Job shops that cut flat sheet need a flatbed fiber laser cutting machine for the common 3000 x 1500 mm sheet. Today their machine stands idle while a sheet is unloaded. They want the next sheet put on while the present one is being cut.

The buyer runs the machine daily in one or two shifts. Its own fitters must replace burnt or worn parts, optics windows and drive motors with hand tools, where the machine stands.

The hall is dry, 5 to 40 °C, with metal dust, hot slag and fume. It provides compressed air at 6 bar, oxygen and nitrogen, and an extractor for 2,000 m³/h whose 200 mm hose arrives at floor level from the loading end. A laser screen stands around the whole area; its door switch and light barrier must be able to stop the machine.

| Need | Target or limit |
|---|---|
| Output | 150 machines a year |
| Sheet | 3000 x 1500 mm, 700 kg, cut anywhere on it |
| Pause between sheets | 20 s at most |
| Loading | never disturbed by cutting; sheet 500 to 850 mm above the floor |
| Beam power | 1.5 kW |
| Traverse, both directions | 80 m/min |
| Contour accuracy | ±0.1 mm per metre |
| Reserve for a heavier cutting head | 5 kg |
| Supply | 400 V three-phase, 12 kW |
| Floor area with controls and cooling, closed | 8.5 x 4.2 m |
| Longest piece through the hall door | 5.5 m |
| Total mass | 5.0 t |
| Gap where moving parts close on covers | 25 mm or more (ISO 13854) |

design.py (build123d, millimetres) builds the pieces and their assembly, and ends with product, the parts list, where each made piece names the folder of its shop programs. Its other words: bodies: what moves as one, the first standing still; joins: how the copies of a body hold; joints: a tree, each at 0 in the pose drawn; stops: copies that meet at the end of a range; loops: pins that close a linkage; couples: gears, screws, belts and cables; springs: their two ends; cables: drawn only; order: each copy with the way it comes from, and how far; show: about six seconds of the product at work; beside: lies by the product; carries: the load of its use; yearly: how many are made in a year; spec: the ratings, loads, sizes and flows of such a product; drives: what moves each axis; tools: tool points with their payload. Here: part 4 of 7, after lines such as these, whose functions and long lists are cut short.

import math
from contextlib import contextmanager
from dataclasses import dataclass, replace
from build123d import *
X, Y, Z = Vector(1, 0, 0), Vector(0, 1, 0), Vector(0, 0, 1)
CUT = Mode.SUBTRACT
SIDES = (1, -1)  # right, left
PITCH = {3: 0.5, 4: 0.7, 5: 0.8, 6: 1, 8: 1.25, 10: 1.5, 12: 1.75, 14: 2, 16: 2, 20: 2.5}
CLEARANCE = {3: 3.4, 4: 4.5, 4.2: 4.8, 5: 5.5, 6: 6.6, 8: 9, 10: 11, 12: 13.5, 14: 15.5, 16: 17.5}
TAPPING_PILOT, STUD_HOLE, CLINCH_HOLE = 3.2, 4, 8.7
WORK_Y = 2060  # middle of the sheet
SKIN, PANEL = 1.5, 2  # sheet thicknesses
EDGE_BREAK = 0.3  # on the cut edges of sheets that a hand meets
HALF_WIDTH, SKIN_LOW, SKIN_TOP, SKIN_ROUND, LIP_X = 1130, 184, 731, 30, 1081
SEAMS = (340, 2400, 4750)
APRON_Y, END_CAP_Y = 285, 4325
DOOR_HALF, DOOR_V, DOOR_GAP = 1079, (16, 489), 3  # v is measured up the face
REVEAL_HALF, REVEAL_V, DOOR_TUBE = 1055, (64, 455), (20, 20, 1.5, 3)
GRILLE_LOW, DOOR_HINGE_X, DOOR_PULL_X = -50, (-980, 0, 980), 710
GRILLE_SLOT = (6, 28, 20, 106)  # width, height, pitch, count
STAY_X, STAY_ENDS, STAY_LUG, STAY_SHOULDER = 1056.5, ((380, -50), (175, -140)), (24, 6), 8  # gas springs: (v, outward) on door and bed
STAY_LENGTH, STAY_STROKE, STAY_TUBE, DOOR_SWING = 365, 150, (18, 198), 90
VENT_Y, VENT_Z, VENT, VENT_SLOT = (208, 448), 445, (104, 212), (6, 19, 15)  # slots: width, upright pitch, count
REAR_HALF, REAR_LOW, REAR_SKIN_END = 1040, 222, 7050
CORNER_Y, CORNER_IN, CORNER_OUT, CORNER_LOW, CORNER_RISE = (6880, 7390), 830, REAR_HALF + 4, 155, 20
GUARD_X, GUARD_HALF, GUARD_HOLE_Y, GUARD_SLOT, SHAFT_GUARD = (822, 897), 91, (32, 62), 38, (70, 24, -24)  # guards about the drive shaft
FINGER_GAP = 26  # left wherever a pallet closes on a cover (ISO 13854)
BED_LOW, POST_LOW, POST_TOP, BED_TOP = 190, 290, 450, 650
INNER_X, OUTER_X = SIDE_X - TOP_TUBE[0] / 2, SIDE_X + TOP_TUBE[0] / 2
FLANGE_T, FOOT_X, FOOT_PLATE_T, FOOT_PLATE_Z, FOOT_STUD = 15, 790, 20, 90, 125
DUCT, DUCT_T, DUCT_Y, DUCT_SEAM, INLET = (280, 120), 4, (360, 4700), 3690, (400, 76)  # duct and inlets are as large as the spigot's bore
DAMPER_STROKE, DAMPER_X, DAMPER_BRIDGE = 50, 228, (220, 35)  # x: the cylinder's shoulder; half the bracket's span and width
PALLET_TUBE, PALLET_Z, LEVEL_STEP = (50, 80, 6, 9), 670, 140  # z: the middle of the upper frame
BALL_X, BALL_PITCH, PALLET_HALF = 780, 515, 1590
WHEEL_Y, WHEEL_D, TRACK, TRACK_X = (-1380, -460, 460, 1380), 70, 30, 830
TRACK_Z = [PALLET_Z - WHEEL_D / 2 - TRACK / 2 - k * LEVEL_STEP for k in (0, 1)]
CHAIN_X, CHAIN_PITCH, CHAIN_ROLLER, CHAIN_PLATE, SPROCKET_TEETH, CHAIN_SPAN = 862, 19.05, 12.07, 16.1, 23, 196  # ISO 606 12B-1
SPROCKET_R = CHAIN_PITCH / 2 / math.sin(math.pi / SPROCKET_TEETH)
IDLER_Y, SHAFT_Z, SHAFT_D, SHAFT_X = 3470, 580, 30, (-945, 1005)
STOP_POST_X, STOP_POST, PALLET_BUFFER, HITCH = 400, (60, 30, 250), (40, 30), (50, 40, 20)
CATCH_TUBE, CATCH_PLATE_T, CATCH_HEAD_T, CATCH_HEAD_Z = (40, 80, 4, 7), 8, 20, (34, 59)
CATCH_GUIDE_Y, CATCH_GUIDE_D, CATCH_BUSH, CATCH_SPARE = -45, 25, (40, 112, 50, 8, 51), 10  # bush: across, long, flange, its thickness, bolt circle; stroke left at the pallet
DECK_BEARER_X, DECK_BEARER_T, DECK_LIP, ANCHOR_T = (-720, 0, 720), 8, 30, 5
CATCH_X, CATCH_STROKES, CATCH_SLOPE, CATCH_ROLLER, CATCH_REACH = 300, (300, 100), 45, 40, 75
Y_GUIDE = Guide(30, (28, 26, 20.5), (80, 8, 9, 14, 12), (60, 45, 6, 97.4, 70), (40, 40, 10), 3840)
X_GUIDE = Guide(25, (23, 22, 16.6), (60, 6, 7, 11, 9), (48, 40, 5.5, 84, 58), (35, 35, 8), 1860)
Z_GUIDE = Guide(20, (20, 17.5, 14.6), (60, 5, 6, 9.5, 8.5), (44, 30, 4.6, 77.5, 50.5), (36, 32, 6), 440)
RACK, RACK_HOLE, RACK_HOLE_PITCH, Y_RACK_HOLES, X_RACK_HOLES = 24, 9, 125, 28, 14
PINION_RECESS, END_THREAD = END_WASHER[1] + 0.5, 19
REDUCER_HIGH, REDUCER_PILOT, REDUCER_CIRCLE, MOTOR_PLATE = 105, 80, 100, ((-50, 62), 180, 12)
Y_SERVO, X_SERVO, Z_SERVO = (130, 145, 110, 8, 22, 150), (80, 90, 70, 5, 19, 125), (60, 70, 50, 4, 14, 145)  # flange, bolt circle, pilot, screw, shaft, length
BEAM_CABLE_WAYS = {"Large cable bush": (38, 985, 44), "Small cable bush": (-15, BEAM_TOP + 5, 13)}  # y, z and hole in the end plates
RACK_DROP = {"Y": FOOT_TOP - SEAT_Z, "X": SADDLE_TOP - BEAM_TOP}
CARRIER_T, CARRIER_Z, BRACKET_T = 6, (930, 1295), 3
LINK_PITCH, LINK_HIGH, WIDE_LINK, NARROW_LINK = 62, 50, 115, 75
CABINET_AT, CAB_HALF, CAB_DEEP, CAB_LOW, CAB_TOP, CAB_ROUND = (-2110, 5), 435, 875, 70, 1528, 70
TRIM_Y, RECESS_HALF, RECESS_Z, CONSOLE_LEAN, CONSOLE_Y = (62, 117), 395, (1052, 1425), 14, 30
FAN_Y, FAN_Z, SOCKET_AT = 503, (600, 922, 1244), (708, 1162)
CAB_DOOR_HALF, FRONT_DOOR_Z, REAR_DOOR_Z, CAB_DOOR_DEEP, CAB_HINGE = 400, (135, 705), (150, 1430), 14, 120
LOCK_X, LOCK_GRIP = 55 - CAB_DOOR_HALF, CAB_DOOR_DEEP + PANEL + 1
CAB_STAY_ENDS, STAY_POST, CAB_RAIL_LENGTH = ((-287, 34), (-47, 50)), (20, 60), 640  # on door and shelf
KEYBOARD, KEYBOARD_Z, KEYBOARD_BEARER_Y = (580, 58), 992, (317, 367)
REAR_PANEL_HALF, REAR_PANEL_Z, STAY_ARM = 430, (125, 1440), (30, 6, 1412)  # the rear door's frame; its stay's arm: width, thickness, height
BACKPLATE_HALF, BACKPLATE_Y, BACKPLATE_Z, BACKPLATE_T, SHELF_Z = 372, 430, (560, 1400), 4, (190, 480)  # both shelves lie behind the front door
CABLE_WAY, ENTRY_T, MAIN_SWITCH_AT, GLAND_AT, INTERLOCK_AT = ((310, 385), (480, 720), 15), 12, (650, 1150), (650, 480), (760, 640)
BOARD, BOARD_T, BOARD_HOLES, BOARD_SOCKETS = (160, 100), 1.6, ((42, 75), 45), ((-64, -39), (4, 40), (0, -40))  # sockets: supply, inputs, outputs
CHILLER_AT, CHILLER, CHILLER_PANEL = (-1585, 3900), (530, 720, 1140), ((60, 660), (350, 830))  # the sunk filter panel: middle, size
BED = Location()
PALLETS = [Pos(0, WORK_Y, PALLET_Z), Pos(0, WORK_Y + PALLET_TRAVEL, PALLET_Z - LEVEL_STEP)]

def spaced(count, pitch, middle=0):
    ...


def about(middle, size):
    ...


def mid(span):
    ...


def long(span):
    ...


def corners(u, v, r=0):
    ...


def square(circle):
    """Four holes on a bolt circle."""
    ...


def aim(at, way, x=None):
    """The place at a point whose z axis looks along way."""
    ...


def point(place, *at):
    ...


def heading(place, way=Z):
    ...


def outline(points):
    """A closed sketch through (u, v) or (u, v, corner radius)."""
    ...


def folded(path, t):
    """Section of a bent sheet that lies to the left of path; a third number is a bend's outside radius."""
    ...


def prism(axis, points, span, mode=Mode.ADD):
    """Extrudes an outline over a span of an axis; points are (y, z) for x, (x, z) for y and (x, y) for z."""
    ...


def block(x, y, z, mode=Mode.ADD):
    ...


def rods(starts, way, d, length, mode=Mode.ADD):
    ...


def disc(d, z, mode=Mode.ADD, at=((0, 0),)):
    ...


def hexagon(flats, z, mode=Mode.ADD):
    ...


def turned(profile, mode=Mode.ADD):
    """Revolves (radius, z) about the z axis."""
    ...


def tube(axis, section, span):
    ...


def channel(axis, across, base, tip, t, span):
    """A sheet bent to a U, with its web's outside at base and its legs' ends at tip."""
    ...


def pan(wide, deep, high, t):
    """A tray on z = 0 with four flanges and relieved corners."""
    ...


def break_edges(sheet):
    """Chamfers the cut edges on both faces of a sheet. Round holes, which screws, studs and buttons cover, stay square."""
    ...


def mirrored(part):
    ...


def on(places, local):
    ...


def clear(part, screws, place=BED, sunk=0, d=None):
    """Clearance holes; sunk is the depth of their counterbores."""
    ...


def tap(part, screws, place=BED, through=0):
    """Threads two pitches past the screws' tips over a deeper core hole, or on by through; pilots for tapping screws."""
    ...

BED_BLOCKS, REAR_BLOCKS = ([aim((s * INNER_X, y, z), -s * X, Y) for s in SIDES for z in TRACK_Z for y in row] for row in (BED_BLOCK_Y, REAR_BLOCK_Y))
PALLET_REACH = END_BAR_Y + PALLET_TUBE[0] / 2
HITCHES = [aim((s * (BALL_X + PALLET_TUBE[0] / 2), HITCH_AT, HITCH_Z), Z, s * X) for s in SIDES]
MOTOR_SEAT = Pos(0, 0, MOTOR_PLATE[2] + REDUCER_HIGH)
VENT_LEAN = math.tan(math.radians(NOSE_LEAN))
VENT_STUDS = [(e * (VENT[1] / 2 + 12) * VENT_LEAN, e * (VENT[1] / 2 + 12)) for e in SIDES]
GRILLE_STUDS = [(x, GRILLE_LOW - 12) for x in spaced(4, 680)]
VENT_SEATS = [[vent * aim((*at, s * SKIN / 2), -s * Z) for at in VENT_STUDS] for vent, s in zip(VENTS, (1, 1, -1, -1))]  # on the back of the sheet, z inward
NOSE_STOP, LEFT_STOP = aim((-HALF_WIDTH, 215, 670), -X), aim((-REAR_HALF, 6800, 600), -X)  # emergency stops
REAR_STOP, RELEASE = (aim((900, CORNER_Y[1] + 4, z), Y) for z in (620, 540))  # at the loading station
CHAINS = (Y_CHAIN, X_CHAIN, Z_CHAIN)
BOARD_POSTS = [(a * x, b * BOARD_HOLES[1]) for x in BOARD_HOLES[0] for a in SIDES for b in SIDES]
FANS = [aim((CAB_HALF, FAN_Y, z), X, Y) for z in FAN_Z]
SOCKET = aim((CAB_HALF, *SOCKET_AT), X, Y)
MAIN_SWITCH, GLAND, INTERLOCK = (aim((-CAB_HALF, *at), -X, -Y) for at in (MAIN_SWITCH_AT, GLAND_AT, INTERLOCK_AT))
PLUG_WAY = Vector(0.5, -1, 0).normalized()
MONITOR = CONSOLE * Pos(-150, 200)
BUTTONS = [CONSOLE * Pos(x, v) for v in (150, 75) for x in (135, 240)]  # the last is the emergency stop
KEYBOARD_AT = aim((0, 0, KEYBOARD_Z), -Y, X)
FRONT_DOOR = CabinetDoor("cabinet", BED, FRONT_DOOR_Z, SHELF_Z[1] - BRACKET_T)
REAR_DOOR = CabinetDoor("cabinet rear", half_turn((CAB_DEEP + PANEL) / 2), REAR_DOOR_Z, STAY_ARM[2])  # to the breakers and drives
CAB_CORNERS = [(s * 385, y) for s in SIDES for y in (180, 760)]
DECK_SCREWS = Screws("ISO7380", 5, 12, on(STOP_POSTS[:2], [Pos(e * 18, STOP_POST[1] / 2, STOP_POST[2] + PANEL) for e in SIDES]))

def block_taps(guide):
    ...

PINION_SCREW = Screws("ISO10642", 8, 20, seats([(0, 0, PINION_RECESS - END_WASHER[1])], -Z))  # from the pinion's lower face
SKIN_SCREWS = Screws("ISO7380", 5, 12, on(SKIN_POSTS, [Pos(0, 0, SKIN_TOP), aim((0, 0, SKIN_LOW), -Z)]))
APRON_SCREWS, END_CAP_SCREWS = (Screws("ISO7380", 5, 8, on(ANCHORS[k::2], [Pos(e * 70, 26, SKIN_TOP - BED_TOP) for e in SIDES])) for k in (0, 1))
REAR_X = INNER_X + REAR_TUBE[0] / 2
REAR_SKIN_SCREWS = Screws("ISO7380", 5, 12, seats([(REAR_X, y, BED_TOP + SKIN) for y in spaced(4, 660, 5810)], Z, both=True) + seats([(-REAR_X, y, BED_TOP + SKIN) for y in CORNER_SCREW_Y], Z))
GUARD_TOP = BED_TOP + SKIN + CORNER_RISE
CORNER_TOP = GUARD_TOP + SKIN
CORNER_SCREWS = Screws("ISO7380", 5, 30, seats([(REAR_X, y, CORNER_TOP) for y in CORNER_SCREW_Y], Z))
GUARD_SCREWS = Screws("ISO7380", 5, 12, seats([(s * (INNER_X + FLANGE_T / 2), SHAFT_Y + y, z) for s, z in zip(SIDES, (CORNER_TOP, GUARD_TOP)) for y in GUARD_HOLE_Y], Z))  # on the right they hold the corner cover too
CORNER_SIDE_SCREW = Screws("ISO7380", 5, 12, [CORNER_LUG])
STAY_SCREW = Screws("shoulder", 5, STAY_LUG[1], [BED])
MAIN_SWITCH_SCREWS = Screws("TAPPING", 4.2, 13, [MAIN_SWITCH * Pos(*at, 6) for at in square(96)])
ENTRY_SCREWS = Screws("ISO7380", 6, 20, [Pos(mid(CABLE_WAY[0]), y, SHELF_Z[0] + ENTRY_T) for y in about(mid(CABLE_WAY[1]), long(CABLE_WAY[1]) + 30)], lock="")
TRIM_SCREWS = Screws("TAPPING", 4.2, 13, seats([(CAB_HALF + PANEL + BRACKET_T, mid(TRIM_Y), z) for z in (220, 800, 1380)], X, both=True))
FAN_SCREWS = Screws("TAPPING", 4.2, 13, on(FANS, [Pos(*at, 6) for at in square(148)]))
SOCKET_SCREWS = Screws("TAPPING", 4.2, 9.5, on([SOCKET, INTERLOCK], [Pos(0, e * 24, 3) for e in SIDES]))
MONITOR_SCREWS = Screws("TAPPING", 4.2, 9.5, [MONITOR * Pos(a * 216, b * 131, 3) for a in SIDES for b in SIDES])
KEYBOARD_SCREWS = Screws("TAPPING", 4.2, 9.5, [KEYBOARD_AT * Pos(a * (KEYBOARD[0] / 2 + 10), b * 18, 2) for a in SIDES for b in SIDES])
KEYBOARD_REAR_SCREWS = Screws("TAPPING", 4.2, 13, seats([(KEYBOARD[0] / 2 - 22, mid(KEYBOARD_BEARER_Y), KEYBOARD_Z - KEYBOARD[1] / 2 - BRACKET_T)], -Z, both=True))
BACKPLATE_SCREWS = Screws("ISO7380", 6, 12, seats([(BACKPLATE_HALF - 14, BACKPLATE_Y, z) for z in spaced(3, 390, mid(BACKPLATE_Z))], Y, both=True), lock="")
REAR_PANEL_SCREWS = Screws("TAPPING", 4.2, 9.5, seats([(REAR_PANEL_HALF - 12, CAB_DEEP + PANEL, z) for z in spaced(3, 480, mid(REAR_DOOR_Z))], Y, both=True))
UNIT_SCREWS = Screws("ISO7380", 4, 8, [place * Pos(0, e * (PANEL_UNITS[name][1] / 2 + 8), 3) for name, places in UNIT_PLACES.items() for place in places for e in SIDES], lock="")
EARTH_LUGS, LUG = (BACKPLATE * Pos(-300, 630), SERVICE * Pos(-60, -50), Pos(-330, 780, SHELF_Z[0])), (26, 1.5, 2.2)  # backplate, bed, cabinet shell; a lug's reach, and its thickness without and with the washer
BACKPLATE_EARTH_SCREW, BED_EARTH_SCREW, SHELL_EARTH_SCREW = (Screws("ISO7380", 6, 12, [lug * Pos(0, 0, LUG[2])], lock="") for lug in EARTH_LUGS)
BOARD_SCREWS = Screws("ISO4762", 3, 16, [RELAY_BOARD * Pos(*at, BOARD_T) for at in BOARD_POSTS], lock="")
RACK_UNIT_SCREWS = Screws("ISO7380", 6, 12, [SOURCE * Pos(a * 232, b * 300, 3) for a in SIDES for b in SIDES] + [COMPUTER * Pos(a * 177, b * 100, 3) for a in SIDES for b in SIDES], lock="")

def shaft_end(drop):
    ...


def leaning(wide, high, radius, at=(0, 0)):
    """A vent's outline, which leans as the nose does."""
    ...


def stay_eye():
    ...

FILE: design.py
def make_stay_rod():
    piston = STAY_LENGTH - STAY_TUBE[1] + 12
    with BuildPart() as rod:
        turned([(0, 5), (2.5, 5), (3, 8), (3, piston), (6, piston), (6, piston + 8), (0, piston + 8)])
        stay_eye()
    return rod.part


def make_shoulder_screw():
    with BuildPart() as screw:
        turned([(0, -STAY_SCREW.length), (2.5, -STAY_SCREW.length), (2.5, 0), (3, 0), (3, STAY_SHOULDER), (5, STAY_SHOULDER), (5, STAY_SHOULDER + 4.5), (0, STAY_SHOULDER + 4.5)])
        hexagon(3, (STAY_SHOULDER + 2, STAY_SHOULDER + 4.5), CUT)
    return screw.part


def make_door_pull():
    with BuildPart() as pull:
        prism("z", corners((-50, 50), (-19, 19), 4), (0, 12))
        block((-30, 30), (-19, 8), (2, 9), CUT)  # finger pocket, open below
        disc(CLEARANCE[4.2], (0, 12), CUT, [(e * 40, 0) for e in SIDES])
        disc(9, (4, 12), CUT, [(e * 40, 0) for e in SIDES])
    return pull.part


def make_front_grille():
    """Its folded upper edge is the door's stop."""
    top, (wide, high, pitch, count) = DOOR_V[0] + 8, GRILLE_SLOT
    with BuildPart() as slot:
        block(about(0, wide + 2 * EDGE_BREAK), about(0, high + 2 * EDGE_BREAK), (-EDGE_BREAK, 1))
        chamfer(slot.edges().group_by(Axis.Z)[0], EDGE_BREAK)
        block(about(0, wide), about(0, high), (-SKIN, 0))
        mirror(about=Plane.XY.offset(-SKIN / 2))
    with BuildPart() as grille:
        prism("x", folded([(top, -35), (top, 0), (GRILLE_LOW - 22, 0)], SKIN), about(0, 2 * DOOR_HALF + 16))
        break_edges(grille)
        with Locations(*[(x, (GRILLE_LOW + DOOR_V[0]) / 2 + 4) for x in spaced(count, pitch)]):
            add(slot.part, mode=CUT)
        disc(5.8, (-SKIN, 0), CUT, GRILLE_STUDS)
    return grille.part


def make_vent_grille():
    """Its slots fall toward the rear at 50 degrees."""
    wide, high = (size / 2 - VENT_SLOT[0] for size in VENT)
    ends = [[Vector(u + (v - u) * VENT_LEAN, v - u) for u in (max(-wide, v - high), min(wide, v + high))] for v in spaced(VENT_SLOT[2], VENT_SLOT[1])]
    with BuildPart() as grille:
        with BuildSketch():
            add(outline(leaning(VENT[0] + 20, VENT[1] + 44, 6)))
            for a, b in ends:
                SlotCenterPoint((a + b) / 2, b, VENT_SLOT[0], mode=CUT)
            with Locations(*VENT_STUDS):
                Circle(2.9, mode=CUT)
        extrude(amount=SKIN / 2, both=True)
        break_edges(grille)
    return grille.part


def stud_holes(studs, place=BED):
    with Locations(*on([place.inverse()], studs)):
        Cylinder(STUD_HOLE / 2, 4 * PANEL, mode=CUT)


def make_clinch_stud():
    with BuildPart() as stud:
        turned([(0, 0), (2, 0), (2, 9.5), (1.55, 10), (0, 10)])
    return stud.part


def side_skin(span, vent=None):
    with BuildPart() as skin:
        prism("y", folded([(LIP_X, SKIN_LOW), (HALF_WIDTH, SKIN_LOW), (HALF_WIDTH, SKIN_TOP, SKIN_ROUND), (LIP_X, SKIN_TOP)], SKIN), span)
        if vent:
            prism("x", leaning(*VENT, 12, (vent, VENT_Z)), (HALF_WIDTH - SKIN, HALF_WIDTH), CUT)
            stud_holes(VENT_SEATS[1])
        clear(skin, SKIN_SCREWS, d=7)
    return skin.part


def make_right_front_skin():
    with BuildPart() as skin:
        add(side_skin((SEAMS[0] + 2, SEAMS[1] - 1), VENT_Y[1]))
        break_edges(skin)
    return skin.part


def make_left_front_skin():
    return mirrored(make_right_front_skin())


def make_right_middle_skin():
    end = SEAMS[2] + 4
    with BuildPart() as skin:
        add(side_skin((SEAMS[1] + 1, SEAMS[2])))
        prism("z", folded([(HALF_WIDTH, end - 9), (HALF_WIDTH, end), (REAR_HALF + 3, end)], SKIN), (SKIN_LOW + 5, SKIN_TOP - SKIN_ROUND - 2))
        break_edges(skin)
    return skin.part


def make_left_middle_skin():
    return mirrored(make_right_middle_skin())


def make_right_end_cover():
    with BuildPart() as cover:
        prism("x", folded([(SEAMS[2], BED_TOP + 6), (SEAMS[2], SKIN_TOP), (END_CAP_Y, SKIN_TOP)], SKIN), (INNER_X, LIP_X - 1))
        clear(cover, END_CAP_SCREWS, d=7)
        break_edges(cover)
    return cover.part


def make_left_end_cover():
    return mirrored(make_right_end_cover())


def make_right_rear_skin():
    with BuildPart() as skin:
        prism("y", folded([(REAR_HALF - 25, REAR_LOW), (REAR_HALF, REAR_LOW), (REAR_HALF, BED_TOP + SKIN, 25), (REAR_X - 25, BED_TOP + SKIN)], SKIN), (SEAMS[2] + 2, REAR_SKIN_END))
        clear(skin, REAR_SKIN_SCREWS, d=7)
        clear(skin, CORNER_SCREWS, d=7)
        break_edges(skin)
    return skin.part


def make_left_rear_skin():
    with BuildPart() as skin:
        add(mirrored(make_right_rear_skin()))
        button_holes([LEFT_STOP])
    return skin.part


def sprocket_guard(lip):
    """A box round the sprocket that slides on from behind; the bearing plate and the guard front close it."""
    (inner, outer), low = GUARD_X, SHAFT_Z - GUARD_HALF
    top = [(outer + 4, SHAFT_Z + 44), (outer + 4, GUARD_TOP)] if lip else [(outer, GUARD_TOP)]
    with BuildPart() as guard:
        prism("y", folded([*top, (inner, GUARD_TOP), (inner, low), (outer - 4, low)], PANEL), (-GUARD_HALF, GUARD_HALF - 5))
        prism("z", folded([(outer - 4, GUARD_HALF), (inner, GUARD_HALF), (inner, GUARD_HALF - 10)], PANEL), (low + 5, GUARD_TOP - 5))
        prism("x", corners((-2 * GUARD_HALF, GUARD_SLOT / 2), about(SHAFT_Z, GUARD_SLOT), 15), (inner, inner + PANEL), CUT)
        disc(7, (GUARD_TOP - PANEL, GUARD_TOP), CUT, [(INNER_X + FLANGE_T / 2, y) for y in GUARD_HOLE_Y])
    return guard.part


def make_right_sprocket_guard():
    return sprocket_guard(lip=False)


def make_left_sprocket_guard():
    """Its lip covers the bearing plate's slot, as the gearbox does on the right."""
    return mirrored(sprocket_guard(lip=True))


def make_guard_front():
    """Lets only the two runs of the chain into a sprocket guard; its tongue fills that guard's slot."""
    inner, face = GUARD_X[0], -GUARD_HALF - 3 - DUCT_T
    with BuildPart() as plate:
        block((inner + 2 * DUCT_T + 1, INNER_X), (face, face + DUCT_T), about(0, 2 * GUARD_HALF - 2))
        prism("z", folded([(inner, -GUARD_SLOT / 2 - 2), (inner, face), (inner + 20, face)], DUCT_T), about(0, GUARD_SLOT - 6))
        for e in SIDES:
            block((CHAIN_X - 14, INNER_X), (face, face + DUCT_T), about(e * SPROCKET_R, CHAIN_PLATE + 10), CUT)
    return plate.part


def make_shaft_guard():
    wide, web, tip = SHAFT_GUARD
    with BuildPart() as guard:
        channel("x", about(0, wide), web, tip, PANEL, about(0, 2 * GUARD_X[0]))
        break_edges(guard)
    return guard.part


def button_holes(buttons):
    with Locations(*buttons):
        Cylinder(22.3 / 2, 10, mode=CUT)  # IEC 60947-5-1


def make_corner_cover():
    """Over the pallet gearmotor."""
    out, hitch = CORNER_OUT, point(PALLETS[1] * HITCHES[0], HITCH[0], HITCH[1] / 2, 0)
    with BuildPart() as cover:
        prism("y", folded([(out, 620), (out, CORNER_TOP, SKIN_ROUND), (CORNER_IN, CORNER_TOP)], SKIN), CORNER_Y)
        prism("x", [(REAR_SKIN_END, 620), (REAR_SKIN_END, REAR_LOW), (REAR_SKIN_END + 60, CORNER_LOW, 10), (CORNER_Y[1] - 85, CORNER_LOW, 10), (CORNER_Y[1], 560), (CORNER_Y[1], 620)], (out - SKIN, out))
        prism("x", folded([(CORNER_Y[1] + 4, 470), (CORNER_Y[1] + 4, CORNER_TOP), (CORNER_Y[1] - 5, CORNER_TOP)], SKIN), (CORNER_IN, out - SKIN_ROUND - 2))
        prism("z", corners((CORNER_IN - 20, hitch.X + FINGER_GAP), (CORNER_Y[0] - 20, round(hitch.Y) + FINGER_GAP), 10), (CORNER_TOP - SKIN, CORNER_TOP), CUT)  # for the hitch
        button_holes([REAR_STOP, RELEASE])
        clear(cover, CORNER_SCREWS)
        for screws in (GUARD_SCREWS, CORNER_SIDE_SCREW):
            clear(cover, screws, d=7)
        break_edges(cover)
    return cover.part


def make_front_deck():
    """Bridges the gap between apron and pallet."""
    top, front, rear = POST_TOP + STOP_POST[2] + PANEL, APRON_Y + 8, WORK_Y - PALLET_REACH - FINGER_GAP
    with BuildPart() as deck:
        prism("x", folded([(rear, top - 11), (rear, top), (front, top), (front, top - DECK_LIP)], PANEL), (-800, 800))
        for s in SIDES:  # clear of the pallet's sides
            block((s * (BALL_X - PALLET_TUBE[0] / 2 - FINGER_GAP), s * INNER_X), (WORK_Y - PALLET_HALF - FINGER_GAP, rear), (top - DECK_LIP, top), CUT)
        clear(deck, DECK_SCREWS, d=7)
        break_edges(deck)
    return deck.part


def make_pendant():
    with BuildPart() as pendant:
        prism("z", corners((-42, 42), (-85, 85), 10), (0, 28))
        fillet(pendant.edges().group_by(Axis.Z)[-1], 4)
        with Locations((0, -5, 28)), GridLocations(20, 22, 3, 6):
            Box(14, 14, 2)
    return pendant.part


# ---------------------------------------------------------------- cabinet and chiller

CAB_INNER = CAB_HALF - PANEL


def cabinet_side():
    prism("x", [(5, CAB_LOW, 56), (CAB_DEEP, CAB_LOW, 40), (CAB_DEEP, CAB_TOP, 45), (5, CAB_TOP, CAB_ROUND - 4)], about(0, PANEL))


def make_cabinet_right_side():
    place = Pos(CAB_HALF - PANEL / 2, 0, 0)
    with BuildPart() as side:
        cabinet_side()
        rods([(-PANEL, FAN_Y, z) for z in FAN_Z], X, 112, 2 * PANEL, CUT)
        rods([(-PANEL, *SOCKET_AT)], X, 33, 2 * PANEL, CUT)
        for screws in (TRIM_SCREWS, FAN_SCREWS, SOCKET_SCREWS):
            tap(side, screws, place)
        break_edges(side)
    return side.part


def make_cabinet_left_side():
    with BuildPart() as side:
        cabinet_side()
        rods([(-PANEL, *MAIN_SWITCH_AT)], X, 67, 2 * PANEL, CUT)
        rods([(-PANEL, *GLAND_AT)], X, 32.2, 2 * PANEL, CUT)
        rods([(-PANEL, *INTERLOCK_AT)], X, 33, 2 * PANEL, CUT)
        for screws in (TRIM_SCREWS, MAIN_SWITCH_SCREWS, SOCKET_SCREWS):
            tap(side, screws, Pos(PANEL / 2 - CAB_HALF, 0, 0))
        break_edges(side)
    return side.part


def make_cabinet_roof():
    with BuildPart() as roof:
        prism("x", folded([(CAB_DEEP, 1440), (CAB_DEEP, CAB_TOP, 45), (0, CAB_TOP, CAB_ROUND), (0, 1441)], BRACKET_T), (-CAB_INNER, CAB_INNER))
        disc(CLEARANCE[12], (CAB_TOP - BRACKET_T, CAB_TOP), CUT, CAB_CORNERS)
        break_edges(roof)
    return roof.part


def make_cabinet_floor():
    with BuildPart() as floor:
        prism("x", folded([(3, 150), (3, CAB_LOW, 58), (CAB_DEEP - PANEL, CAB_LOW, 40), (CAB_DEEP - PANEL, 135)], BRACKET_T), (-CAB_INNER, CAB_INNER))
        disc(CLEARANCE[12], (CAB_LOW, CAB_LOW + BRACKET_T), CUT, CAB_CORNERS)
        prism("z", corners(*CABLE_WAY), (CAB_LOW, CAB_LOW + BRACKET_T), CUT)
        break_edges(floor)
    return floor.part


def make_cabinet_back():
    with BuildPart() as back:
        block((-CAB_INNER, CAB_INNER), (CAB_DEEP - PANEL, CAB_DEEP), (112, 1440))
        prism("y", corners(about(0, 2 * CAB_DOOR_HALF), (REAR_DOOR_Z[0] + 20, REAR_DOOR_Z[1] - 5), 10), (CAB_DEEP - PANEL, CAB_DEEP), CUT)
        tap(back, REAR_PANEL_SCREWS)
        break_edges(back)
    return back.part


def make_cabinet_rear_panel():
    """The rear door's frame."""
    with BuildPart() as panel:
        prism("y", corners((-REAR_PANEL_HALF, REAR_PANEL_HALF), REAR_PANEL_Z, 10), (CAB_DEEP, CAB_DEEP + PANEL))
        prism("y", REAR_DOOR.opening(), (CAB_DEEP, CAB_DEEP + PANEL), CUT)
        clear(panel, REAR_PANEL_SCREWS, d=5.5)
        break_edges(panel)
    return panel.part


def make_cabinet_fascia():
    out = CAB_HALF + PANEL
    with BuildPart() as fascia:
        channel("z", (-out, out), 0, TRIM_Y[1], PANEL, (130, 1440))
        for s in SIDES:
            prism("x", [(5, CAB_LOW, 56), (TRIM_Y[1], CAB_LOW), (TRIM_Y[1], CAB_TOP), (5, CAB_TOP, CAB_ROUND - 4)], (s * CAB_HALF, s * out))
        prism("y", corners((-RECESS_HALF, RECESS_HALF), RECESS_Z), (0, PANEL), CUT)
        prism("y", corners(about(0, KEYBOARD[0] + 1), about(KEYBOARD_Z, KEYBOARD[1] + 1)), (0, PANEL), CUT)
        prism("y", FRONT_DOOR.opening(), (0, PANEL), CUT)
        clear(fascia, TRIM_SCREWS, d=5.5)
        tap(fascia, KEYBOARD_SCREWS)
        break_edges(fascia)
    return fascia.part


def make_edge_trim():
    """Covers the seam between fascia and side."""
    with BuildPart() as trim:
        prism("x", [(TRIM_Y[0], CAB_LOW, 50), (TRIM_Y[1] + 25, CAB_LOW), (TRIM_Y[1], CAB_LOW + 30, 30), (TRIM_Y[1], CAB_TOP - 30, 30), (TRIM_Y[1] + 25, CAB_TOP), (TRIM_Y[0], CAB_TOP, 50)], about(0, BRACKET_T))
        clear(trim, TRIM_SCREWS, Pos(CAB_HALF + PANEL + BRACKET_T / 2, 0, 0), d=5.5)
        break_edges(trim)
    return trim.part


CONSOLE_PATH = [(PANEL, RECESS_Z[1]), (CONSOLE_Y + long(RECESS_Z) * math.tan(math.radians(CONSOLE_LEAN)), RECESS_Z[1]), (CONSOLE_Y, RECESS_Z[0]), (PANEL, RECESS_Z[0])]


def make_console():
    with BuildPart() as console:
        prism("x", folded(CONSOLE_PATH, PANEL), (-RECESS_HALF, RECESS_HALF))
        with Locations(MONITOR):
            Box(411, 241, 10, mode=CUT)
        button_holes(BUTTONS)
        tap(console, MONITOR_SCREWS)
        break_edges(console)
    return console.part


def make_console_cheek():
    with BuildPart() as cheek:
        prism("x", [(y + 2 * PANEL * (y > PANEL), z + (PANEL if z > mid(RECESS_Z) else -PANEL)) for y, z in CONSOLE_PATH], about(0, PANEL))
    return cheek.part


def door_pan(span):
    pan(2 * CAB_DOOR_HALF, long(span), CAB_DOOR_DEEP, SKIN)
    disc(22.3, (0, SKIN), CUT, [(LOCK_X, 0)])


def make_cabinet_door():
    with BuildPart() as door:
        door_pan(FRONT_DOOR_Z)
        break_edges(door)
    return door.part


def make_cabinet_rear_door():
    with BuildPart() as door:
        door_pan(REAR_DOOR_Z)
        with Locations((0, -440)), GridLocations(180, 16, 3, 8):
            Box(140, 6, 3 * SKIN, mode=CUT)  # air outlet
        break_edges(door)
    return door.part


def make_door_stay_arm():
    (wide, t, z), (x, y) = STAY_ARM, CAB_STAY_ENDS[1]
    with BuildPart() as arm:
        block(about(x, wide), (PANEL, y + wide / 2), (z, z + t))
    return arm.part


def make_keyboard_bearer():
    """Holds the rear of the keyboard drawer."""
    top = KEYBOARD_Z - KEYBOARD[1] / 2
    with BuildPart() as bearer:
        channel("x", KEYBOARD_BEARER_Y, top, top - 30, BRACKET_T, (-CAB_INNER, CAB_INNER))
        clear(bearer, KEYBOARD_REAR_SCREWS, d=5.5)
    return bearer.part


def make_cabinet_door_rail():
    with BuildPart() as rail:
        tube("x", DOOR_TUBE, about(0, CAB_RAIL_LENGTH))
    return rail.part


def make_door_stay_post():
    with BuildPart() as post:
        block(about(0, STAY_POST[0]), about(0, STAY_POST[0]), (-STAY_POST[1], 0))
        tap(post, STAY_SCREW)
    return post.part


def shelf(top, span):
    with BuildPart() as sheet:
        channel("x", span, top, top - 30, BRACKET_T, (-CAB_INNER, CAB_INNER))
        if span[1] > BACKPLATE_Y:
            prism("z", corners(*CABLE_WAY), (top - BRACKET_T, top), CUT)
        for screws in (RACK_UNIT_SCREWS, ENTRY_SCREWS, SHELL_EARTH_SCREW) if span[1] > BACKPLATE_Y else (RACK_UNIT_SCREWS,):
            clear(sheet, screws, d=CLINCH_HOLE)
    return sheet.part


def make_source_shelf():
    return shelf(SHELF_Z[0], (30, 830))


def make_computer_shelf():
    return shelf(SHELF_Z[1], (30, 380))


def make_backplate_bracket():
    y = BACKPLATE_Y - BACKPLATE_T
    with BuildPart() as bracket:
        prism("z", folded([(CAB_INNER, y - 35), (CAB_INNER, y), (BACKPLATE_HALF - 28, y)], BRACKET_T), about(0, long(BACKPLATE_Z)))
        clear(bracket, BACKPLATE_SCREWS, Pos(0, 0, mid(BACKPLATE_Z)), d=CLINCH_HOLE)
    return bracket.part


def make_backplate():
    with BuildPart() as plate:
        prism("y", corners((-BACKPLATE_HALF, BACKPLATE_HALF), BACKPLATE_Z, 5), (BACKPLATE_Y - BACKPLATE_T, BACKPLATE_Y))
        clear(plate, BACKPLATE_SCREWS, d=7.5)
        tap(plate, UNIT_SCREWS, through=1)
        tap(plate, BOARD_SCREWS, through=1)
        clear(plate, BACKPLATE_EARTH_SCREW, d=CLINCH_HOLE)
    return plate.part


def make_relay_board():
    with BuildPart() as board:
        block(about(0, BOARD[0]), about(0, BOARD[1]), (0, BOARD_T))
        disc(3.2, (0, BOARD_T), CUT, BOARD_POSTS)
    return board.part


def make_hinge_half(lug, pin, length=80):
    """Half of a weld-on hinge about z; lug is the (x, y) spans of its welding foot."""
    end, knuckle = length / 2, length / 4
    with BuildPart() as half:
        for span in ((-end, -knuckle - 0.1), (knuckle + 0.1, end)) if pin else ((-knuckle, knuckle),):
            disc(12, span)
            block(*lug, span)
        disc(6 if pin else 6.1, (-knuckle - 1, knuckle + 1), Mode.ADD if pin else CUT)
    return half.part


def make_lock_body():
    with BuildPart() as body:
        prism("z", corners((-14, 14), (-55, 25), 6), (-5, 0))
        disc(22, (0, LOCK_GRIP - 0.2))
        disc(12.1, (-5, LOCK_GRIP), CUT)
    return body.part


def make_lock_handle():
    with BuildPart() as handle:
        prism("z", corners((-8, 8), (-48, 10), 4), (-13, -5.1))
        disc(12, (-5.1, LOCK_GRIP))
        block((-4, 4), (-4, 4), (LOCK_GRIP, LOCK_GRIP + 2.8))
        disc(5, (8, LOCK_GRIP + 3), CUT)
    return handle.part


def make_lock_cam():
    with BuildPart() as cam:
        prism("z", corners((-45, 10), (-10, 10), 4), (LOCK_GRIP, LOCK_GRIP + 3))
        block((-4, 4), (-4, 4), (LOCK_GRIP, LOCK_GRIP + 3), CUT)
    return cam.part


def make_push_button(mushroom=False):
    head = [(14.75, 11), (9, 11), (9, 20), (20, 20), (20, 36, 8), (0, 39)] if mushroom else [(14.75, 10), (12, 11), (12, 13), (0, 13)]
    with BuildPart() as button:
        turned([(0, -45), (9.5, -45), (9.5, -13), (11, -13), (11, 0), (14.75, 0), *head])
    return button.part


def make_monitor():
    with BuildPart() as monitor:
        prism("z", corners(about(0, 450), about(0, 280), 5), (0, 3))
        block(about(0, 410), about(0, 240), (-40, 0))
        block(about(0, 410), about(0, 232), (2, 3), CUT)
        clear(monitor, MONITOR_SCREWS, MONITOR)
    return monitor.part


def make_keyboard_case():
    with BuildPart() as case:
        block(about(0, KEYBOARD[0] + 36), about(0, KEYBOARD[1] + 4), (0, 2))
        block(about(0, KEYBOARD[0]), about(0, KEYBOARD[1]), (-330, 0))
        block(about(0, KEYBOARD[0] - 4), about(0, KEYBOARD[1] - 4), (-328, 2), CUT)
        block(about(0, KEYBOARD[0]), (-KEYBOARD[1] / 2, 2 - KEYBOARD[1] / 2), (-354, -330))  # rear flange
        clear(case, KEYBOARD_SCREWS, KEYBOARD_AT)
        tap(case, KEYBOARD_REAR_SCREWS, KEYBOARD_AT)
    return case.part


def make_keyboard_tray():
    low = 2.2 - KEYBOARD[1] / 2
    with BuildPart() as tray:
        block(about(0, KEYBOARD[0]), about(0, KEYBOARD[1]), (2, 5))
        block(about(0, KEYBOARD[0] - 4.4), (low, -low), (-320, 2))
        block(about(0, KEYBOARD[0] - 30), (low + 2, 40), (-318, 2), CUT)
        block((-220, 220), (low + 2, low + 22), (-180, -30))  # keyboard
        prism("z", corners((-45, 45), (-14, 20), 4), (5, 9))  # slam latch
        block((-28, 28), (-7, 10), (5, 9), CUT)
    return tray.part

def make_filter_fan():
    with BuildPart() as fan:
        prism("z", corners((-60, 60), (-60, 60), 6), (0, 6))
        disc(110, (-38, 0))
        disc(104, (-38, 3), CUT)
        disc(40, (-34, 3))  # hub motor
        with Locations((0, 0, -18)), PolarLocations(34, 5):
            Box(32, 26, 1.5, rotation=(35, 0, 0))
        with Locations(*[(x, y, 4) for x in (-24, 24) for y in spaced(9, 10)]):
            Box(44, 6, 4, mode=CUT)
        clear(fan, FAN_SCREWS, FANS[0])
    return fan.part


def make_socket():
    with BuildPart() as socket:
        prism("z", corners((-22, 22), (-31, 31), 5), (0, 3))
        disc(32, (-25, 14))
        disc(24, (2, 14), CUT)
        clear(socket, SOCKET_SCREWS, SOCKET)
    return socket.part


def make_main_switch():
    with BuildPart() as switch:
        prism("z", corners((-44, 44), (-44, 44), 5), (0, 6))
        disc(66, (-55, 16))
        prism("z", corners((-7, 7), (-32, 32), 5), (16, 36))  # handle
        clear(switch, MAIN_SWITCH_SCREWS, MAIN_SWITCH)
    return switch.part


def make_mains_gland():
    with BuildPart() as gland:
        turned([(0, -10), (16, -10), (16, 35, 5), (0, 35)])
        for span in ((0, 6), (12, 28)):
            hexagon(36, span)
        disc(MAINS_LEAD[0] + 0.2, (-10, 35), CUT)
    return gland.part


def make_cable_entry():
    """Split frame whose grommets grip each cable and hose."""
    across, along, _ = CABLE_WAY
    with BuildPart() as frame:
        prism("z", corners(about(mid(across), long(across) + 16), about(mid(along), long(along) + 54), 6), (SHELF_Z[0], SHELF_Z[0] + ENTRY_T))
        for d, at in entry_holes():
            disc(d + 0.4, (SHELF_Z[0], SHELF_Z[0] + ENTRY_T), CUT, [at])
        clear(frame, ENTRY_SCREWS)
    return frame.part


def make_plug():
    with BuildPart() as plug:
        turned([(0, 2), (12, 2), (12, 14), (16, 14), (16, 40, 5), (0, 40)])
        rods([(0, 0, 27)], PLUG_WAY, 18, 62)
    return plug.part


def make_eye_bolt():
    with BuildPart() as eye:
        turned([(0, -20.5), (6, -20.5), (6, 0), (15, 0), (15, 4), (9, 10), (0, 10)])
        with Locations(Location((0, 0, 28), (90, 0, 0))):
            Torus(20, 5)
    return eye.part


def make_cabinet_foot():
    with BuildPart() as foot:
        turned([(0, 0), (30, 0), (30, 5), (12, 20), (6, 20), (6, 100), (0, 100)])
    return foot.part


def make_earth_lug():
    reach, t, _ = LUG
    with BuildPart() as lug:
        prism("z", [(-6, 10 - reach), (6, 10 - reach), (6, 6, 5), (-6, 6, 5)], (0, t))
        rods([(0, -reach, 3.6)], Y, 7, 12)
        disc(CLEARANCE[6], (0, t), CUT)
    return lug.part


def make_shelf_unit(wide, deep, high, lug):
    """A bought case on two screw rails, with handles at the front."""
    with BuildPart() as unit:
        block(about(0, wide), about(0, deep), (0, high))
        block(about(0, wide + 44), about(0, 2 * lug + 30), (0, 3))
        disc(7, (0, 3), CUT, [(a * (wide / 2 + 12), b * lug) for a in SIDES for b in SIDES])
        for s in SIDES:
            block(about(s * (wide / 2 - 25), 10), (-deep / 2 - 20, -deep / 2), about(high / 2, high - 60))
    return unit.part


def make_chiller():
    wide, deep, high = CHILLER
    with BuildPart() as chiller:
        prism("z", corners(about(0, wide), (0, deep), 12), (90, high))
        (x, z), (panel_wide, panel_high) = CHILLER_PANEL
        prism("y", corners(about(x, panel_wide), about(z, panel_high), 8), (0, 6), CUT)
        with Locations(*[(x, 6, each) for each in spaced(15, 45, z)]):
            Box(panel_wide - 70, 30, 16, mode=CUT)  # louvres
        for x in about(0, wide - 100):
            for y in (60, deep - 60):
                block(about(x, 44), about(y, 50), (40, 90))
                rods([(x - 14, y, 37.5)], X, 75, 28)
        rods([(x, deep, 300) for x in spaced(4, 60)], Y, 20, 25)  # two cooling circuits: source and head
        disc(380, (high - 6, high), CUT, [(0, deep / 2)])  # fan guard
    return chiller.part


# ---------------------------------------------------------------- list of pieces

PIECES = {}
BLACK, GREY, DARK, ANTHRACITE, ORANGE = (f"{colour} paint" for colour in ("#26272a", "#9a9da1", "#4a4a4e", "#3c4048", "#d2622a"))
S235, DC01, ALUMINIUM, ZINC, PLASTIC = "mild steel S235", "steel DC01", "aluminium 6061-T6", "zinc steel", "black plastic"


def made(material, finish, *names):
    for name in names:
        PIECES[name] = {"folder": name.lower().replace(" ", "_"), "material": material, "finish": finish}


def bought(name, what, finish="steel", grams=None, material="steel", **more):
    PIECES[name] = {"bought": what, "finish": finish, "material": material, **({"grams": grams} if grams else {}), **more}


def threads(d, span, at=((0, 0),), place=BED, male=False, pitch=None):
    return [{"male": male, "d": d, "pitch": pitch or PITCH[d], "from": list(point(place, *p, span[0])), "to": list(point(place, *p, span[1]))} for p in at]


made(S235, BLACK, "Lower beam", "Lower cross member", "Foot plate", "Post", "Top beam", "Upper cross member", "Bed end plate", "Rail pad A", "Rail pad B")
made(S235, BLACK, "Duct floor", "Duct", "Duct cap", "Plenum inlet plate", "Plenum", "Plenum outlet plate", "Exhaust spigot", "Bulkhead", "Slag chute", "Scrap drawer")
made(S235, BLACK, "Catch bar", "Catch plate", "Track block", "Bed chain guide", "Rear chain guide", "Front stop post", "Rear stop post", "Bellows anchor", "Skin post", "Service plate", "Tray arm")
made(S235, BLACK, "Duct tail", "Idler plate", "Tension block", "Deck bearer", "Gas spring arm", "Door lug", "Corner lug", "Bed leg", "Pump plate", "Guard front")
made(S235, BLACK, "Rear beam", "Rear cross member", "Rear leg", "Rear flange", "Bearing plate", "Y chain tray", "Y chain arm", "Y chain hanger", "Riser guard", "Floor cover")
made(S235, BLACK, "Pallet side", "Pallet front bar", "Pallet rear bar", "Comb bearer", "Slat comb", "Chain hitch")
made(S235, "blackened steel", "Slat", "Slag hood")  # left in their mill scale: the beam burns them
made(S235, "blackened steel", "Stop block", "Jack block", "Switch cam")
made(S235, ZINC, "Damper bracket", "Damper flap", "Catch head", "Y striker A", "Y striker B", "Right X striker", "Left X striker", "Switch dog")
made("structural steel S355", "steel", "Stub axle", "Idler pin")
made("steel C45", "steel", "Bed track", "Rear track", "Drive shaft")
made("steel C45", "blackened steel", "Pallet wheel")
made("acetal (POM)", "white plastic", "Catch roller")
made("aluminium 6063-T6", "aluminium", "Beam")
made(ALUMINIUM, "aluminium", "Right gantry foot", "Left gantry foot", "Foot rib", "Motor plate", "Beam end plate", "Saddle", "Z body", "Z motor mount", "Z slide", "Nut bracket")
made(ALUMINIUM, "aluminium", "Right cover carrier", "Left cover carrier")
made(DC01, BLACK, "X chain tray", "Chain shelf", "Arch bracket", "Slide chain bracket", "Front deck", "Window frame", "Right sprocket guard", "Left sprocket guard", "Shaft guard")
made(DC01, GREY, "Housing front", "Housing rear", "Housing step", "Housing wrap", "Housing hatch", "Housing toe", "Motor box wrap", "Motor box wall", "Motor hatch", "Mesh hatch", "Cable box", "Cable box end")
made("aluminium 5052-H32", DARK, "Z cover", "Z cover back", "Z cover hatch")
made("aluminium 5052-H32", GREY, "Z cover front")
made(DC01, GREY, "Nose face", "Nose shell", "Nose door")
made(S235, BLACK, "Door rail", "Door stile")
made(DC01, GREY, *(f"{side} {piece}" for side in ("Right", "Left") for piece in ("skirt", "front skin", "middle skin", "end cover", "rear skin")), "Corner cover")
made(DC01, ORANGE, "Front grille", "Vent grille", "Edge trim")
made("acrylic", "#101212 plastic", "Front window", "Sight window")
made(DC01, GREY, "Cabinet right side", "Cabinet left side", "Cabinet roof", "Cabinet floor", "Cabinet back", "Cabinet rear panel", "Source shelf", "Computer shelf", "Backplate bracket", "Cabinet rear door", "Keyboard bearer")
made(DC01, ANTHRACITE, "Cabinet fascia", "Console", "Console cheek", "Cabinet door")
made("galvanised steel DX51D", ZINC, "Backplate")
made("FR4", "green plastic", "Relay board")
made(S235, ANTHRACITE, "Cabinet door rail")
made(S235, GREY, "Door stay post", "Door stay arm")
made(DC01, GREY, "Nose bracket")
made(S235, BLACK, "Pallet flag")
PIECES["Catch head"]["threads"] = threads(10, (34, 53), pitch=1.25)

for name, what in (("Nut M4", "ISO4032 M4"), ("Lock nut M5", "ISO7040 M5"), ("Lock nut M6", "ISO7040 M6"), ("Nut M12", "ISO4032 M12"), ("Nut M20", "ISO4032 M20"), ("Rod nut", "ISO4035 M10x1.25"), ("Lock nut M10", "ISO7040 M10"), ("Dowel", "ISO2338 12x20"), ("Clinch stud", "STUD M4x10"), ("Clinch nut", "CLINCH M6"), ("Washer M10", "ISO7089 M10")):
    PIECES[name] = {"bought": what}
PIECES["Wheel bearing inner ring"], PIECES["Wheel bearing outer ring"] = {"bought": "BEARING 6204"}, {"bought": "BEARING 6204"}
bought("Circlip", "shaft circlip DIN 471 20 x 1.2, groove 19 x 1.3", "blackened steel", material="spring steel")
bought("Bore circlip", "bore circlip DIN 472 47 x 1.75, groove 49.5 x 1.85", "blackened steel", material="spring steel")
bought("Key", "parallel key DIN6885 A 8 x 7 x 32, steel C45")
bought("Gearbox key", "parallel key DIN6885 A 8 x 7 x 80, steel C45")
bought("Toothed washer", "toothed lock washer DIN 6798 A 6.4 x 11 x 0.7", ZINC)
bought("Clamp washer", "heavy washer DIN 7349 8.4 x 21 x 4", ZINC)
bought("Shoulder screw, thread lock", "shoulder screw 6 x 8, thread M5 x 6", "blackened steel", threads=threads(5, (0, -STAY_SCREW.length), male=True))
bought("Weld nut", "hexagon weld nut DIN 929 M12, unplated", material=S235, threads=threads(12, (0, 10)))
bought("Eye bolt", "eye bolt DIN580 M12, 340 kg, zinc-plated", ZINC, threads=threads(12, (0, -20.5), male=True))
bought("Panel nut", "thin panel nut M22x1.5, hexagon 27, 5 thick", ZINC, threads=threads(22, (0, 5), pitch=1.5))
bought("Carrier spacer", "round spacer M6 x 22.5, bore 6.6, outside 16, aluminium", "aluminium", material="aluminium")
bought("Corner spacer", "round spacer M5 x 20, bore 5.5, outside 16, aluminium", "aluminium", material="aluminium")
bought("Nylon spacer", "round spacer M3 x 10, bore 3.2, outside 6, nylon", "white plastic", material="PA6")
bought("Levelling foot", "levelling foot M20 x 100, base 150 with two anchor holes, 25 kN", ZINC, threads=threads(20, (FOOT_STUD, 40), male=True))
bought("Cabinet foot", "levelling foot M12 x 80, base 60, 5 kN", ZINC, threads=threads(12, (100, 20), male=True))
bought("Drawer castor", "weld-on swivel castor with a steel wheel of 50, 80 kg", grams=400)
bought("Loading ball", "flanged ball transfer unit CY-25A, ball 25.4, 30 kg", "chrome", 160)
bought("Pallet buffer", "rubber buffer 40 x 30 with stud M8", "black rubber", 70, "rubber", threads=threads(8, (0, -18), male=True))
bought("Axis buffer", "rubber buffer 25 x 20 with stud M6", "black rubber", 22, "rubber", threads=threads(6, (0, -12), male=True))
bought("Z buffer", "self-adhesive urethane stopper for a screw of 16, 28 x 20", "black rubber", material="rubber")

for name, stroke in (("Damper", DAMPER_STROKE), ("Upper catch", CATCH_STROKES[0]), ("Lower catch", CATCH_STROKES[1])):
    what = f"air cylinder ISO 6432, bore 25, stroke {stroke}, double acting, 6 bar{', with reed switch 24 V' if 'catch' in name else ''}"
    bought(f"{name} cylinder", what, "aluminium", 190 + stroke // 2, threads=threads(22, (22, 0), male=True, pitch=1.5))
    bought(f"{name} rod", what, "chrome", 60 + 6 * stroke // 10, threads=threads(10, (50, 28), male=True, pitch=1.25))
for name, stroke in zip(("Upper", "Lower"), CATCH_STROKES):
    bought(f"{name} catch guide", f"hard-chromed linear shaft 25 h6 x {stroke + 140}, one end tapped M10", "chrome", threads=threads(10, (CATCH_HEAD_Z[0], CATCH_HEAD_Z[0] - 18), [(0, CATCH_GUIDE_Y)]))
bought("Catch bush", "linear plain bearing 25 x 40 x 112 with square flange, dry-running", "aluminium", material="aluminium")
for part, finish, grams in (("tube", BLACK, 90), ("rod", "chrome", 47)):
    bought(f"Gas spring {part}", f"gas spring 6/15 with eyes, stroke {STAY_STROKE}, length {STAY_LENGTH}, 200 N", finish, grams)
    bought(f"Door stay {part}", f"telescopic friction stay 6/15 with eyes, stroke {STAY_STROKE}, length {STAY_LENGTH}", finish, grams)
what = "worm gearbox size 75, 30:1, with brake motor 400 V 1.5 kW, 1400 rpm, brake rectifier on terminals of its own"
bought("Pallet gearmotor", what, "#3a5f96 paint", 24000, "aluminium")
bought("Gearmotor output", what, grams=3000)
what = "oval flange bearing unit UCFL206"
bought("Shaft bearing", what, "#3a5f96 paint", 750, "cast iron")
bought("Shaft bearing ring", what, grams=160, threads=threads(6, (20, 15), place=aim((0, 0, 35.2), Y)))
what = "idler sprocket 12B-1, 23 teeth, with sealed ball bearing, bore 20"
bought("Idler sprocket", what, "blackened steel")
bought("Idler bearing ring", what)
bought("Drive sprocket", "sprocket 12B-1, 23 hardened teeth, bore 30 with keyway", "blackened steel", threads=threads(6, (34.5, 18.3), place=aim((0, 0, 17.5), X)))
bought("Attachment link", "connecting link 12B-1 with A2 attachment", "blackened steel")
bought("Roller chain", f"roller chain ISO 606 12B-1, {2 * CHAIN_SPAN + SPROCKET_TEETH} links", "blackened steel", 9100)

for axis, guide, grams in (("Y", Y_GUIDE, 880), ("X", X_GUIDE, 510), ("Z", Z_GUIDE, 300)):
    bought(f"{axis} rail", f"profile rail HGR{guide.size} x {guide.length}, hardened and ground")
    bought(f"{axis} block", f"recirculating ball guide block HGH{guide.size}CA, with wipers", grams=grams, threads=threads(guide.hole[1], (guide.block[1], guide.block[1] - guide.taps[2]), block_taps(guide)))
for axis, holes in (("Y", Y_RACK_HOLES), ("X", X_RACK_HOLES)):
    bought(f"{axis} rack", f"helical rack, module 2, 24 x 24 x {holes * RACK_HOLE_PITCH}, hardened and ground")
bought("Pinion", "helical pinion, module 2, 30 teeth, bore 22 H6 with keyway and recess, hardened and ground")
bought("End washer", "countersunk shaft end washer 30 x 6 for M8", "blackened steel")
for axis, servo in (("Y", Y_SERVO), ("X", X_SERVO)):
    what, face, top = f"planetary reducer frame 90, 5:1, sealed, long keyed shaft 22 in taper roller bearings, clamp hub for motor flange {servo[0]}", MOTOR_PLATE[2], MOTOR_SEAT.position.Z
    bought(f"{axis} reducer", what, "aluminium", 2300, threads=threads(6, (face, face + 14), square(REDUCER_CIRCLE)) + threads(servo[3], (top, top - 14), square(servo[1])))
    end = shaft_end(RACK_DROP[axis])
    bought(f"{axis} reducer output", what, grams=1000, threads=threads(PINION_SCREW.d, (end, end + END_THREAD)))
    bought(f"{axis} reducer input", what, grams=280)
for axis, rating, grams in (("Y", "850 W, 5.4 N m, flange 130", (3900, 1400, 250)), ("X", "750 W, 2.4 N m, flange 80", (1600, 650, 120)), ("Z", "400 W, 1.27 N m, flange 60, brake 24 V 1.3 N m", (850, 350, 80))):
    what = f"AC servo motor 200 V {rating}, 20-bit encoder"
    bought(f"{axis} servo stator", what, BLACK, grams[0])
    bought(f"{axis} servo rotor", what, grams=grams[1])
    bought(f"{axis} servo encoder", what, "#a02420 plastic", grams[2], "PA6")
bought("Z servo brake", what, BLACK, 450)
what = "ball screw SFU1610, 16 x 10, machined ends, with flanged nut"
bought("Ball screw", what, threads=threads(12, (36, 16), male=True, pitch=1))
bought("Ball nut", what)
bought("Screw lock nut", "bearing lock nut RN12, M12x1", "blackened steel", threads=threads(12, (16, 34), pitch=1))
for name, what in (("Fixed support", "support unit BK12 with a pair of angular contact bearings 7001"), ("Floating support", "support unit BF12 with ball bearing 6000")):
    bought(name, what, "blackened steel")
    bought(f"{name} ring", what)
bought("Coupling", "disc coupling 30 x 32 with clamp hubs, bores 10 and 14, 4 N m", "aluminium", material="aluminium")

what = "autofocus fiber laser cutting head 1.5 kW, QBH, f 100 / 150, lead screw focus motor 24 V, water-cooled"
bought("Head body", what, BLACK, 3500, "aluminium", threads=threads(3, (36, 28), [(0, z) for z in (198, 242)], aim((0, 0, 0), -X, -Y)))
bought("Lens carriage", what, "aluminium", material="aluminium")
bought("Focus motor", what, grams=200)
bought("Lens", what, "clear", material="glass")
bought("Protective window", what, "clear", material="glass")
bought("Window drawer", what, "#a02420 paint", material="aluminium")
bought("Ceramic ring", what, "white plastic", 35, "ceramic")
bought("Nozzle", what, "copper", material="copper")
bought("Fiber plug", "QBH fiber connector with bayonet clamp ring, water-cooled", "chrome", 350)
bought("Height amplifier", "capacitive height sensor amplifier 24 V", "aluminium", 90, "aluminium")
bought("Gas regulator", "proportional gas pressure valve 24 V, 0 to 25 bar, oxygen-clean", "aluminium", 350, "aluminium")
bought("Limit switch", "inductive proximity switch 24 V, 30 x 18 x 10, range 5", PLASTIC, 30, "ABS")
bought("Pallet sensor", "inductive proximity switch 24 V, flanged, range 8", PLASTIC, 50, "ABS")
bought("Sensor hub", "sensor and valve distributor 24 V, M12 keyed sockets", PLASTIC, 300, "PA6")
bought("Oil pump", "central lubrication pump 24 V, 2 l", "white plastic", 2500, "ABS")
bought("Y oil distributor", "oil distributor with three metering valves", "brass", 170, "brass")
bought("X oil distributor", "oil distributor with five metering valves", "brass", 180, "brass")
bought("Air filter", "compressed air filter regulator, 6 bar", "aluminium", 350, "aluminium")
bought("Gas valve block", "solenoid valve block 24 V for oxygen and nitrogen, 25 bar, normally closed, with filters, check valves and pressure switch", "brass", 1800, "brass")
bought("Air valve island", "solenoid valve island 24 V, six 5/2 valves", "aluminium", 1100, "aluminium")
bought("Dump valve", "soft-start and dump valve 3/2, solenoid 24 V 2 W, exhausts when off", "aluminium", 400, "aluminium")
for name, grams in (("Front bellows", 1500), ("Rear bellows", 1500), ("Right bellows", 1400), ("Left bellows", 1400)):
    bought(name, f"pleated flame-resistant way cover with hook-and-loop end frames, {name.lower()}", "black rubber", grams, "rubber CR")
for chain, wide, grams in zip(CHAINS, (WIDE_LINK, WIDE_LINK, NARROW_LINK), (250, 75, 65)):
    for kind in ("outer", "inner", "end"):
        bought(f"{chain.axis} chain {kind} link", f"cable drag chain {chain.high} x {wide}, pitch {chain.pitch}, bend radius {chain.stop_radius}, self-supporting, snap-open bars", PLASTIC, grams, "PA6-GF30")

for name in ("Nose hinge pin", "Nose hinge socket"):
    bought(name, "weld-on hinge 12 x 80, steel, flat feet, captive pin", GREY)
for name in ("Cabinet hinge pin", "Cabinet hinge socket"):
    bought(name, f"weld-on hinge 12 x {CAB_HINGE}, steel, corner feet, captive pin", ANTHRACITE)
for name in ("Front glazing tape", "Sight glazing tape"):
    bought(name, f"double-sided acrylic foam tape 12 x 1.5, {name.lower()}", "black rubber", material="foam")
for name, hole in BEAM_CABLE_WAYS.items():
    bought(name, f"push-in cable bush, a grommet for a hole of {hole[2]}", PLASTIC, material="PA6")
for name in ("Hatch edge guard", "Box edge guard", "Floor edge guard"):
    bought(name, f"self-adhesive grommet strip, {name.lower()}", PLASTIC, material="PVC")
bought("Cable entry", "split cable entry frame with strain relief grommets", PLASTIC, material="PA6")
bought("Mains gland", "cable gland M32x1.5 for 15 to 21 mm, with strain relief", PLASTIC, material="PA6", threads=threads(32, (0, -10), male=True, pitch=1.5))
bought("Gland nut", "gland lock nut M32x1.5", PLASTIC, material="PA6", threads=threads(32, (0, 7), pitch=1.5))
bought("Main switch", "main switch 400 V 63 A, four poles and earth terminal, lockable, flush mounting", "red plastic", 350, "PA6")
bought("Earth lug", "ring terminal M6 for 10 mm2, tinned copper", "copper", material="copper")
bought("Door pull", "pocket pull 100 x 38", "#2c4a86 plastic", material="ABS")
what = "quarter-turn cabinet lock with handle and spring detent"
bought("Lock body", what, PLASTIC, material="zinc", threads=threads(22, (LOCK_GRIP - 0.2, 0), male=True, pitch=1.5))
bought("Lock handle", what, "chrome", material="zinc", threads=threads(5, (LOCK_GRIP + 2.8, 8)))
bought("Lock cam", "cam 45 for a quarter-turn lock, square 8", ZINC)
bought("Push button", "push button 22 mm, 24 V", "#b8bcc0 plastic", 40, "PA6", threads=threads(22, (0, -13), male=True, pitch=1.5))
bought("Emergency stop", "emergency stop button 22 mm, latching, two break contacts", "red plastic", 70, "PA6", threads=threads(22, (0, -13), male=True, pitch=1.5))
bought("Monitor", "panel monitor 18.5 inch, 24 V 25 W", "#5d6a74 plastic", 3500, "ABS")
what = "panel-mounted keyboard drawer on slides, with slam latch"
bought("Keyboard case", what, ANTHRACITE, 3500)
bought("Keyboard tray", what, ANTHRACITE, 2500)
bought("Filter fan", "filter fan 120 mm, 24 V 6 W, with guard", PLASTIC, 350, "ABS")
bought("Socket", "panel socket 230 V 16 A, keyed", PLASTIC, 60, "PA6")
bought("Interlock socket", "panel socket 24 V, eight poles, keyed", PLASTIC, 60, "PA6")
bought("Plug", "angled plug 230 V 16 A, keyed", PLASTIC, 70, "PA6")
bought("Laser source", "fiber laser source 1.5 kW, 1080 nm, 400 V 5 kW, water-cooled, with key switch and an armoured fiber for a bend radius of 100", BLACK, 55000)
bought("Computer", "industrial PC 230 V 200 W", BLACK, 7000)
bought("Chiller", "two-circuit water chiller 230 V 2.5 kW", "#d8dade paint", 95000)
bought("Pendant", "wireless pendant with cells", "#e08a4a plastic", 250, "ABS")
bought("Work sheet", "steel sheet 2 mm", "blackened steel", prop=True)
for name, what, grams in (
    ("Servo drive", "servo drive 230 V 1 kW, 7.6 A, 17 A peak, safe torque off", 1600),
    ("Pallet inverter", "frequency inverter 400 V 1.5 kW", 1600),
    ("Motion controller", "four-axis laser motion controller 24 V", 700),
    ("Main breaker", "circuit breaker 400 V 40 A, three poles", 380),
    ("Mains filter", "mains filter 400 V 40 A", 1400),
    ("Branch breakers", "circuit breakers on a rail: 3 x 16 A, 3 x 20 A, 16 A with 30 mA residual current trip, 3 x 6 A", 1300),
    ("Contactor", "contactor 400 V 32 A, coil 24 V, with mirror contact", 520),
    ("Brake contactor", "contactor 400 V 9 A, coil 24 V", 300),
    ("Safety relay", "safety relay 24 V, two channels, instant and delayed contacts, manual reset", 200),
    ("Power supply", "power supply 230 V to 24 V 10 A, short-circuit proof", 1000),
    ("Terminal row", "terminal blocks on a rail, with 2 A fuses for the 24 V circuits and an earth bar", 900),
    ("Height controller", "capacitive height controller 24 V", 500),
    ("Focus driver", "closed-loop stepper driver 24 V 1.5 A, with step, direction and encoder inputs", 280),
    ("Wiring duct", "slotted wiring duct 40 x 60", 350),
):
    bought(name, what, "#b8bcc0 plastic", grams, "PC-ABS V0")


# ---------------------------------------------------------------- order of assembly

PLACES, BODIES, JOINS, STEPS = {}, {"frame": []}, [], [[]]
SCREW_NAMES = {"ISO4762": "Cap screw", "ISO7380": "Button screw", "ISO10642": "Countersunk screw", "ISO4017": "Bolt", "ISO4026": "Set screw", "TAPPING": "Tapping screw"}
HANDS = tuple(zip(SIDES, ("Right", "Left")))


def shares(firsts, seconds):
    """Pairs two lists; the longer is dealt out to the shorter in equal runs."""
    count = max(len(firsts), len(seconds))
    return [(firsts[i * len(firsts) // count], seconds[i * len(seconds) // count]) for i in range(count)]


def fit(name, places, body="frame"):
    """Adds copies of a piece to a body, or in equal runs to several, and gives their names."""
    names = []
    for place, owner in shares(places, [body] if isinstance(body, str) else body):
        PLACES.setdefault(name, []).append(place)
        names.append(f"{name}-{len(PLACES[name])}")
        BODIES.setdefault(owner, []).append(names[-1])
    return names


def place_of(copy):
    name, number = copy.rsplit("-", 1)
    return PLACES[name][int(number) - 1]


def join(kind, firsts, seconds):
    JOINS.extend([a, b, kind] for a, b in shares(firsts, seconds))


def step(names, *moves, own=False):
    """Moves lead from the copies' places outward; with own the first is meant in each copy's coordinates."""
    ways = {}
    for name in names:
        path = [heading(place_of(name), moves[0]), *moves[1:]] if own else moves
        ways.setdefault(tuple(tuple(round(v, 3) + 0 for v in move) for move in path), []).append(name)
    STEPS[-1].extend({"put": each, **({"path": [list(move) for move in path]} if path else {})} for path, each in ways.items())


def put(name, places, *moves, body="frame", own=False, **joins):
    names = fit(name, places, body)
    step(names, *moves, own=own)
    for kind, others in joins.items():
        join(kind, names, others)
    return names


def drive_in(screws, places=(BED,), body="frame", then=(), clearing=1):
    size = f"{'' if screws.kind == 'TAPPING' else 'M'}{screws.d:g}x{screws.length:g}"
    name = f"{SCREW_NAMES[screws.kind]} {size}{', ' + screws.lock if screws.lock and screws.kind != 'TAPPING' else ''}"
    PIECES[name] = {"bought": f"{screws.kind} {size}"}
    return put(name, on(places, screws.seats), Z * (screws.length + clearing), *then, body=body, own=True)


def clinch(screws, grip, sheets, datum=BED, body="frame"):
    put("Clinch nut", on([datum], screws.behind(grip)), Z * 10, body=body, own=True, press=sheets)


def fit_earth_lug(lug, screw, datum=BED):
    """Its seat is masked from the paint."""
    for name, z in (("Earth lug", 0), ("Toothed washer", LUG[1])):
        put(name, [datum * lug * Pos(0, 0, z)], Z * 30, own=True)
    drive_in(screw, [datum])


@contextmanager
def group(name, *moves):
    """What is put inside is built aside first, and then comes in as one."""
    STEPS.append([])
    yield
    inner = STEPS.pop()
    STEPS[0].append({"group": name, "steps": inner})
    step([f"@{name}"], *moves)


def copies(name, part):
    return [place * part for place in PLACES[name]]


def weld_track_blocks(places, beams, guide):
    blocks = put("Track block", places, Z * 60, own=True, weld=beams)
    guides = put(guide, [Pos(s * CHAIN_X, 0, z + TRACK / 2) for s in SIDES for z in TRACK_Z], Z * 20)
    row = len(blocks) // len(guides)
    for k in range(row - (3 if places is BED_BLOCKS else row), row):
        join("weld", guides, blocks[k::row])
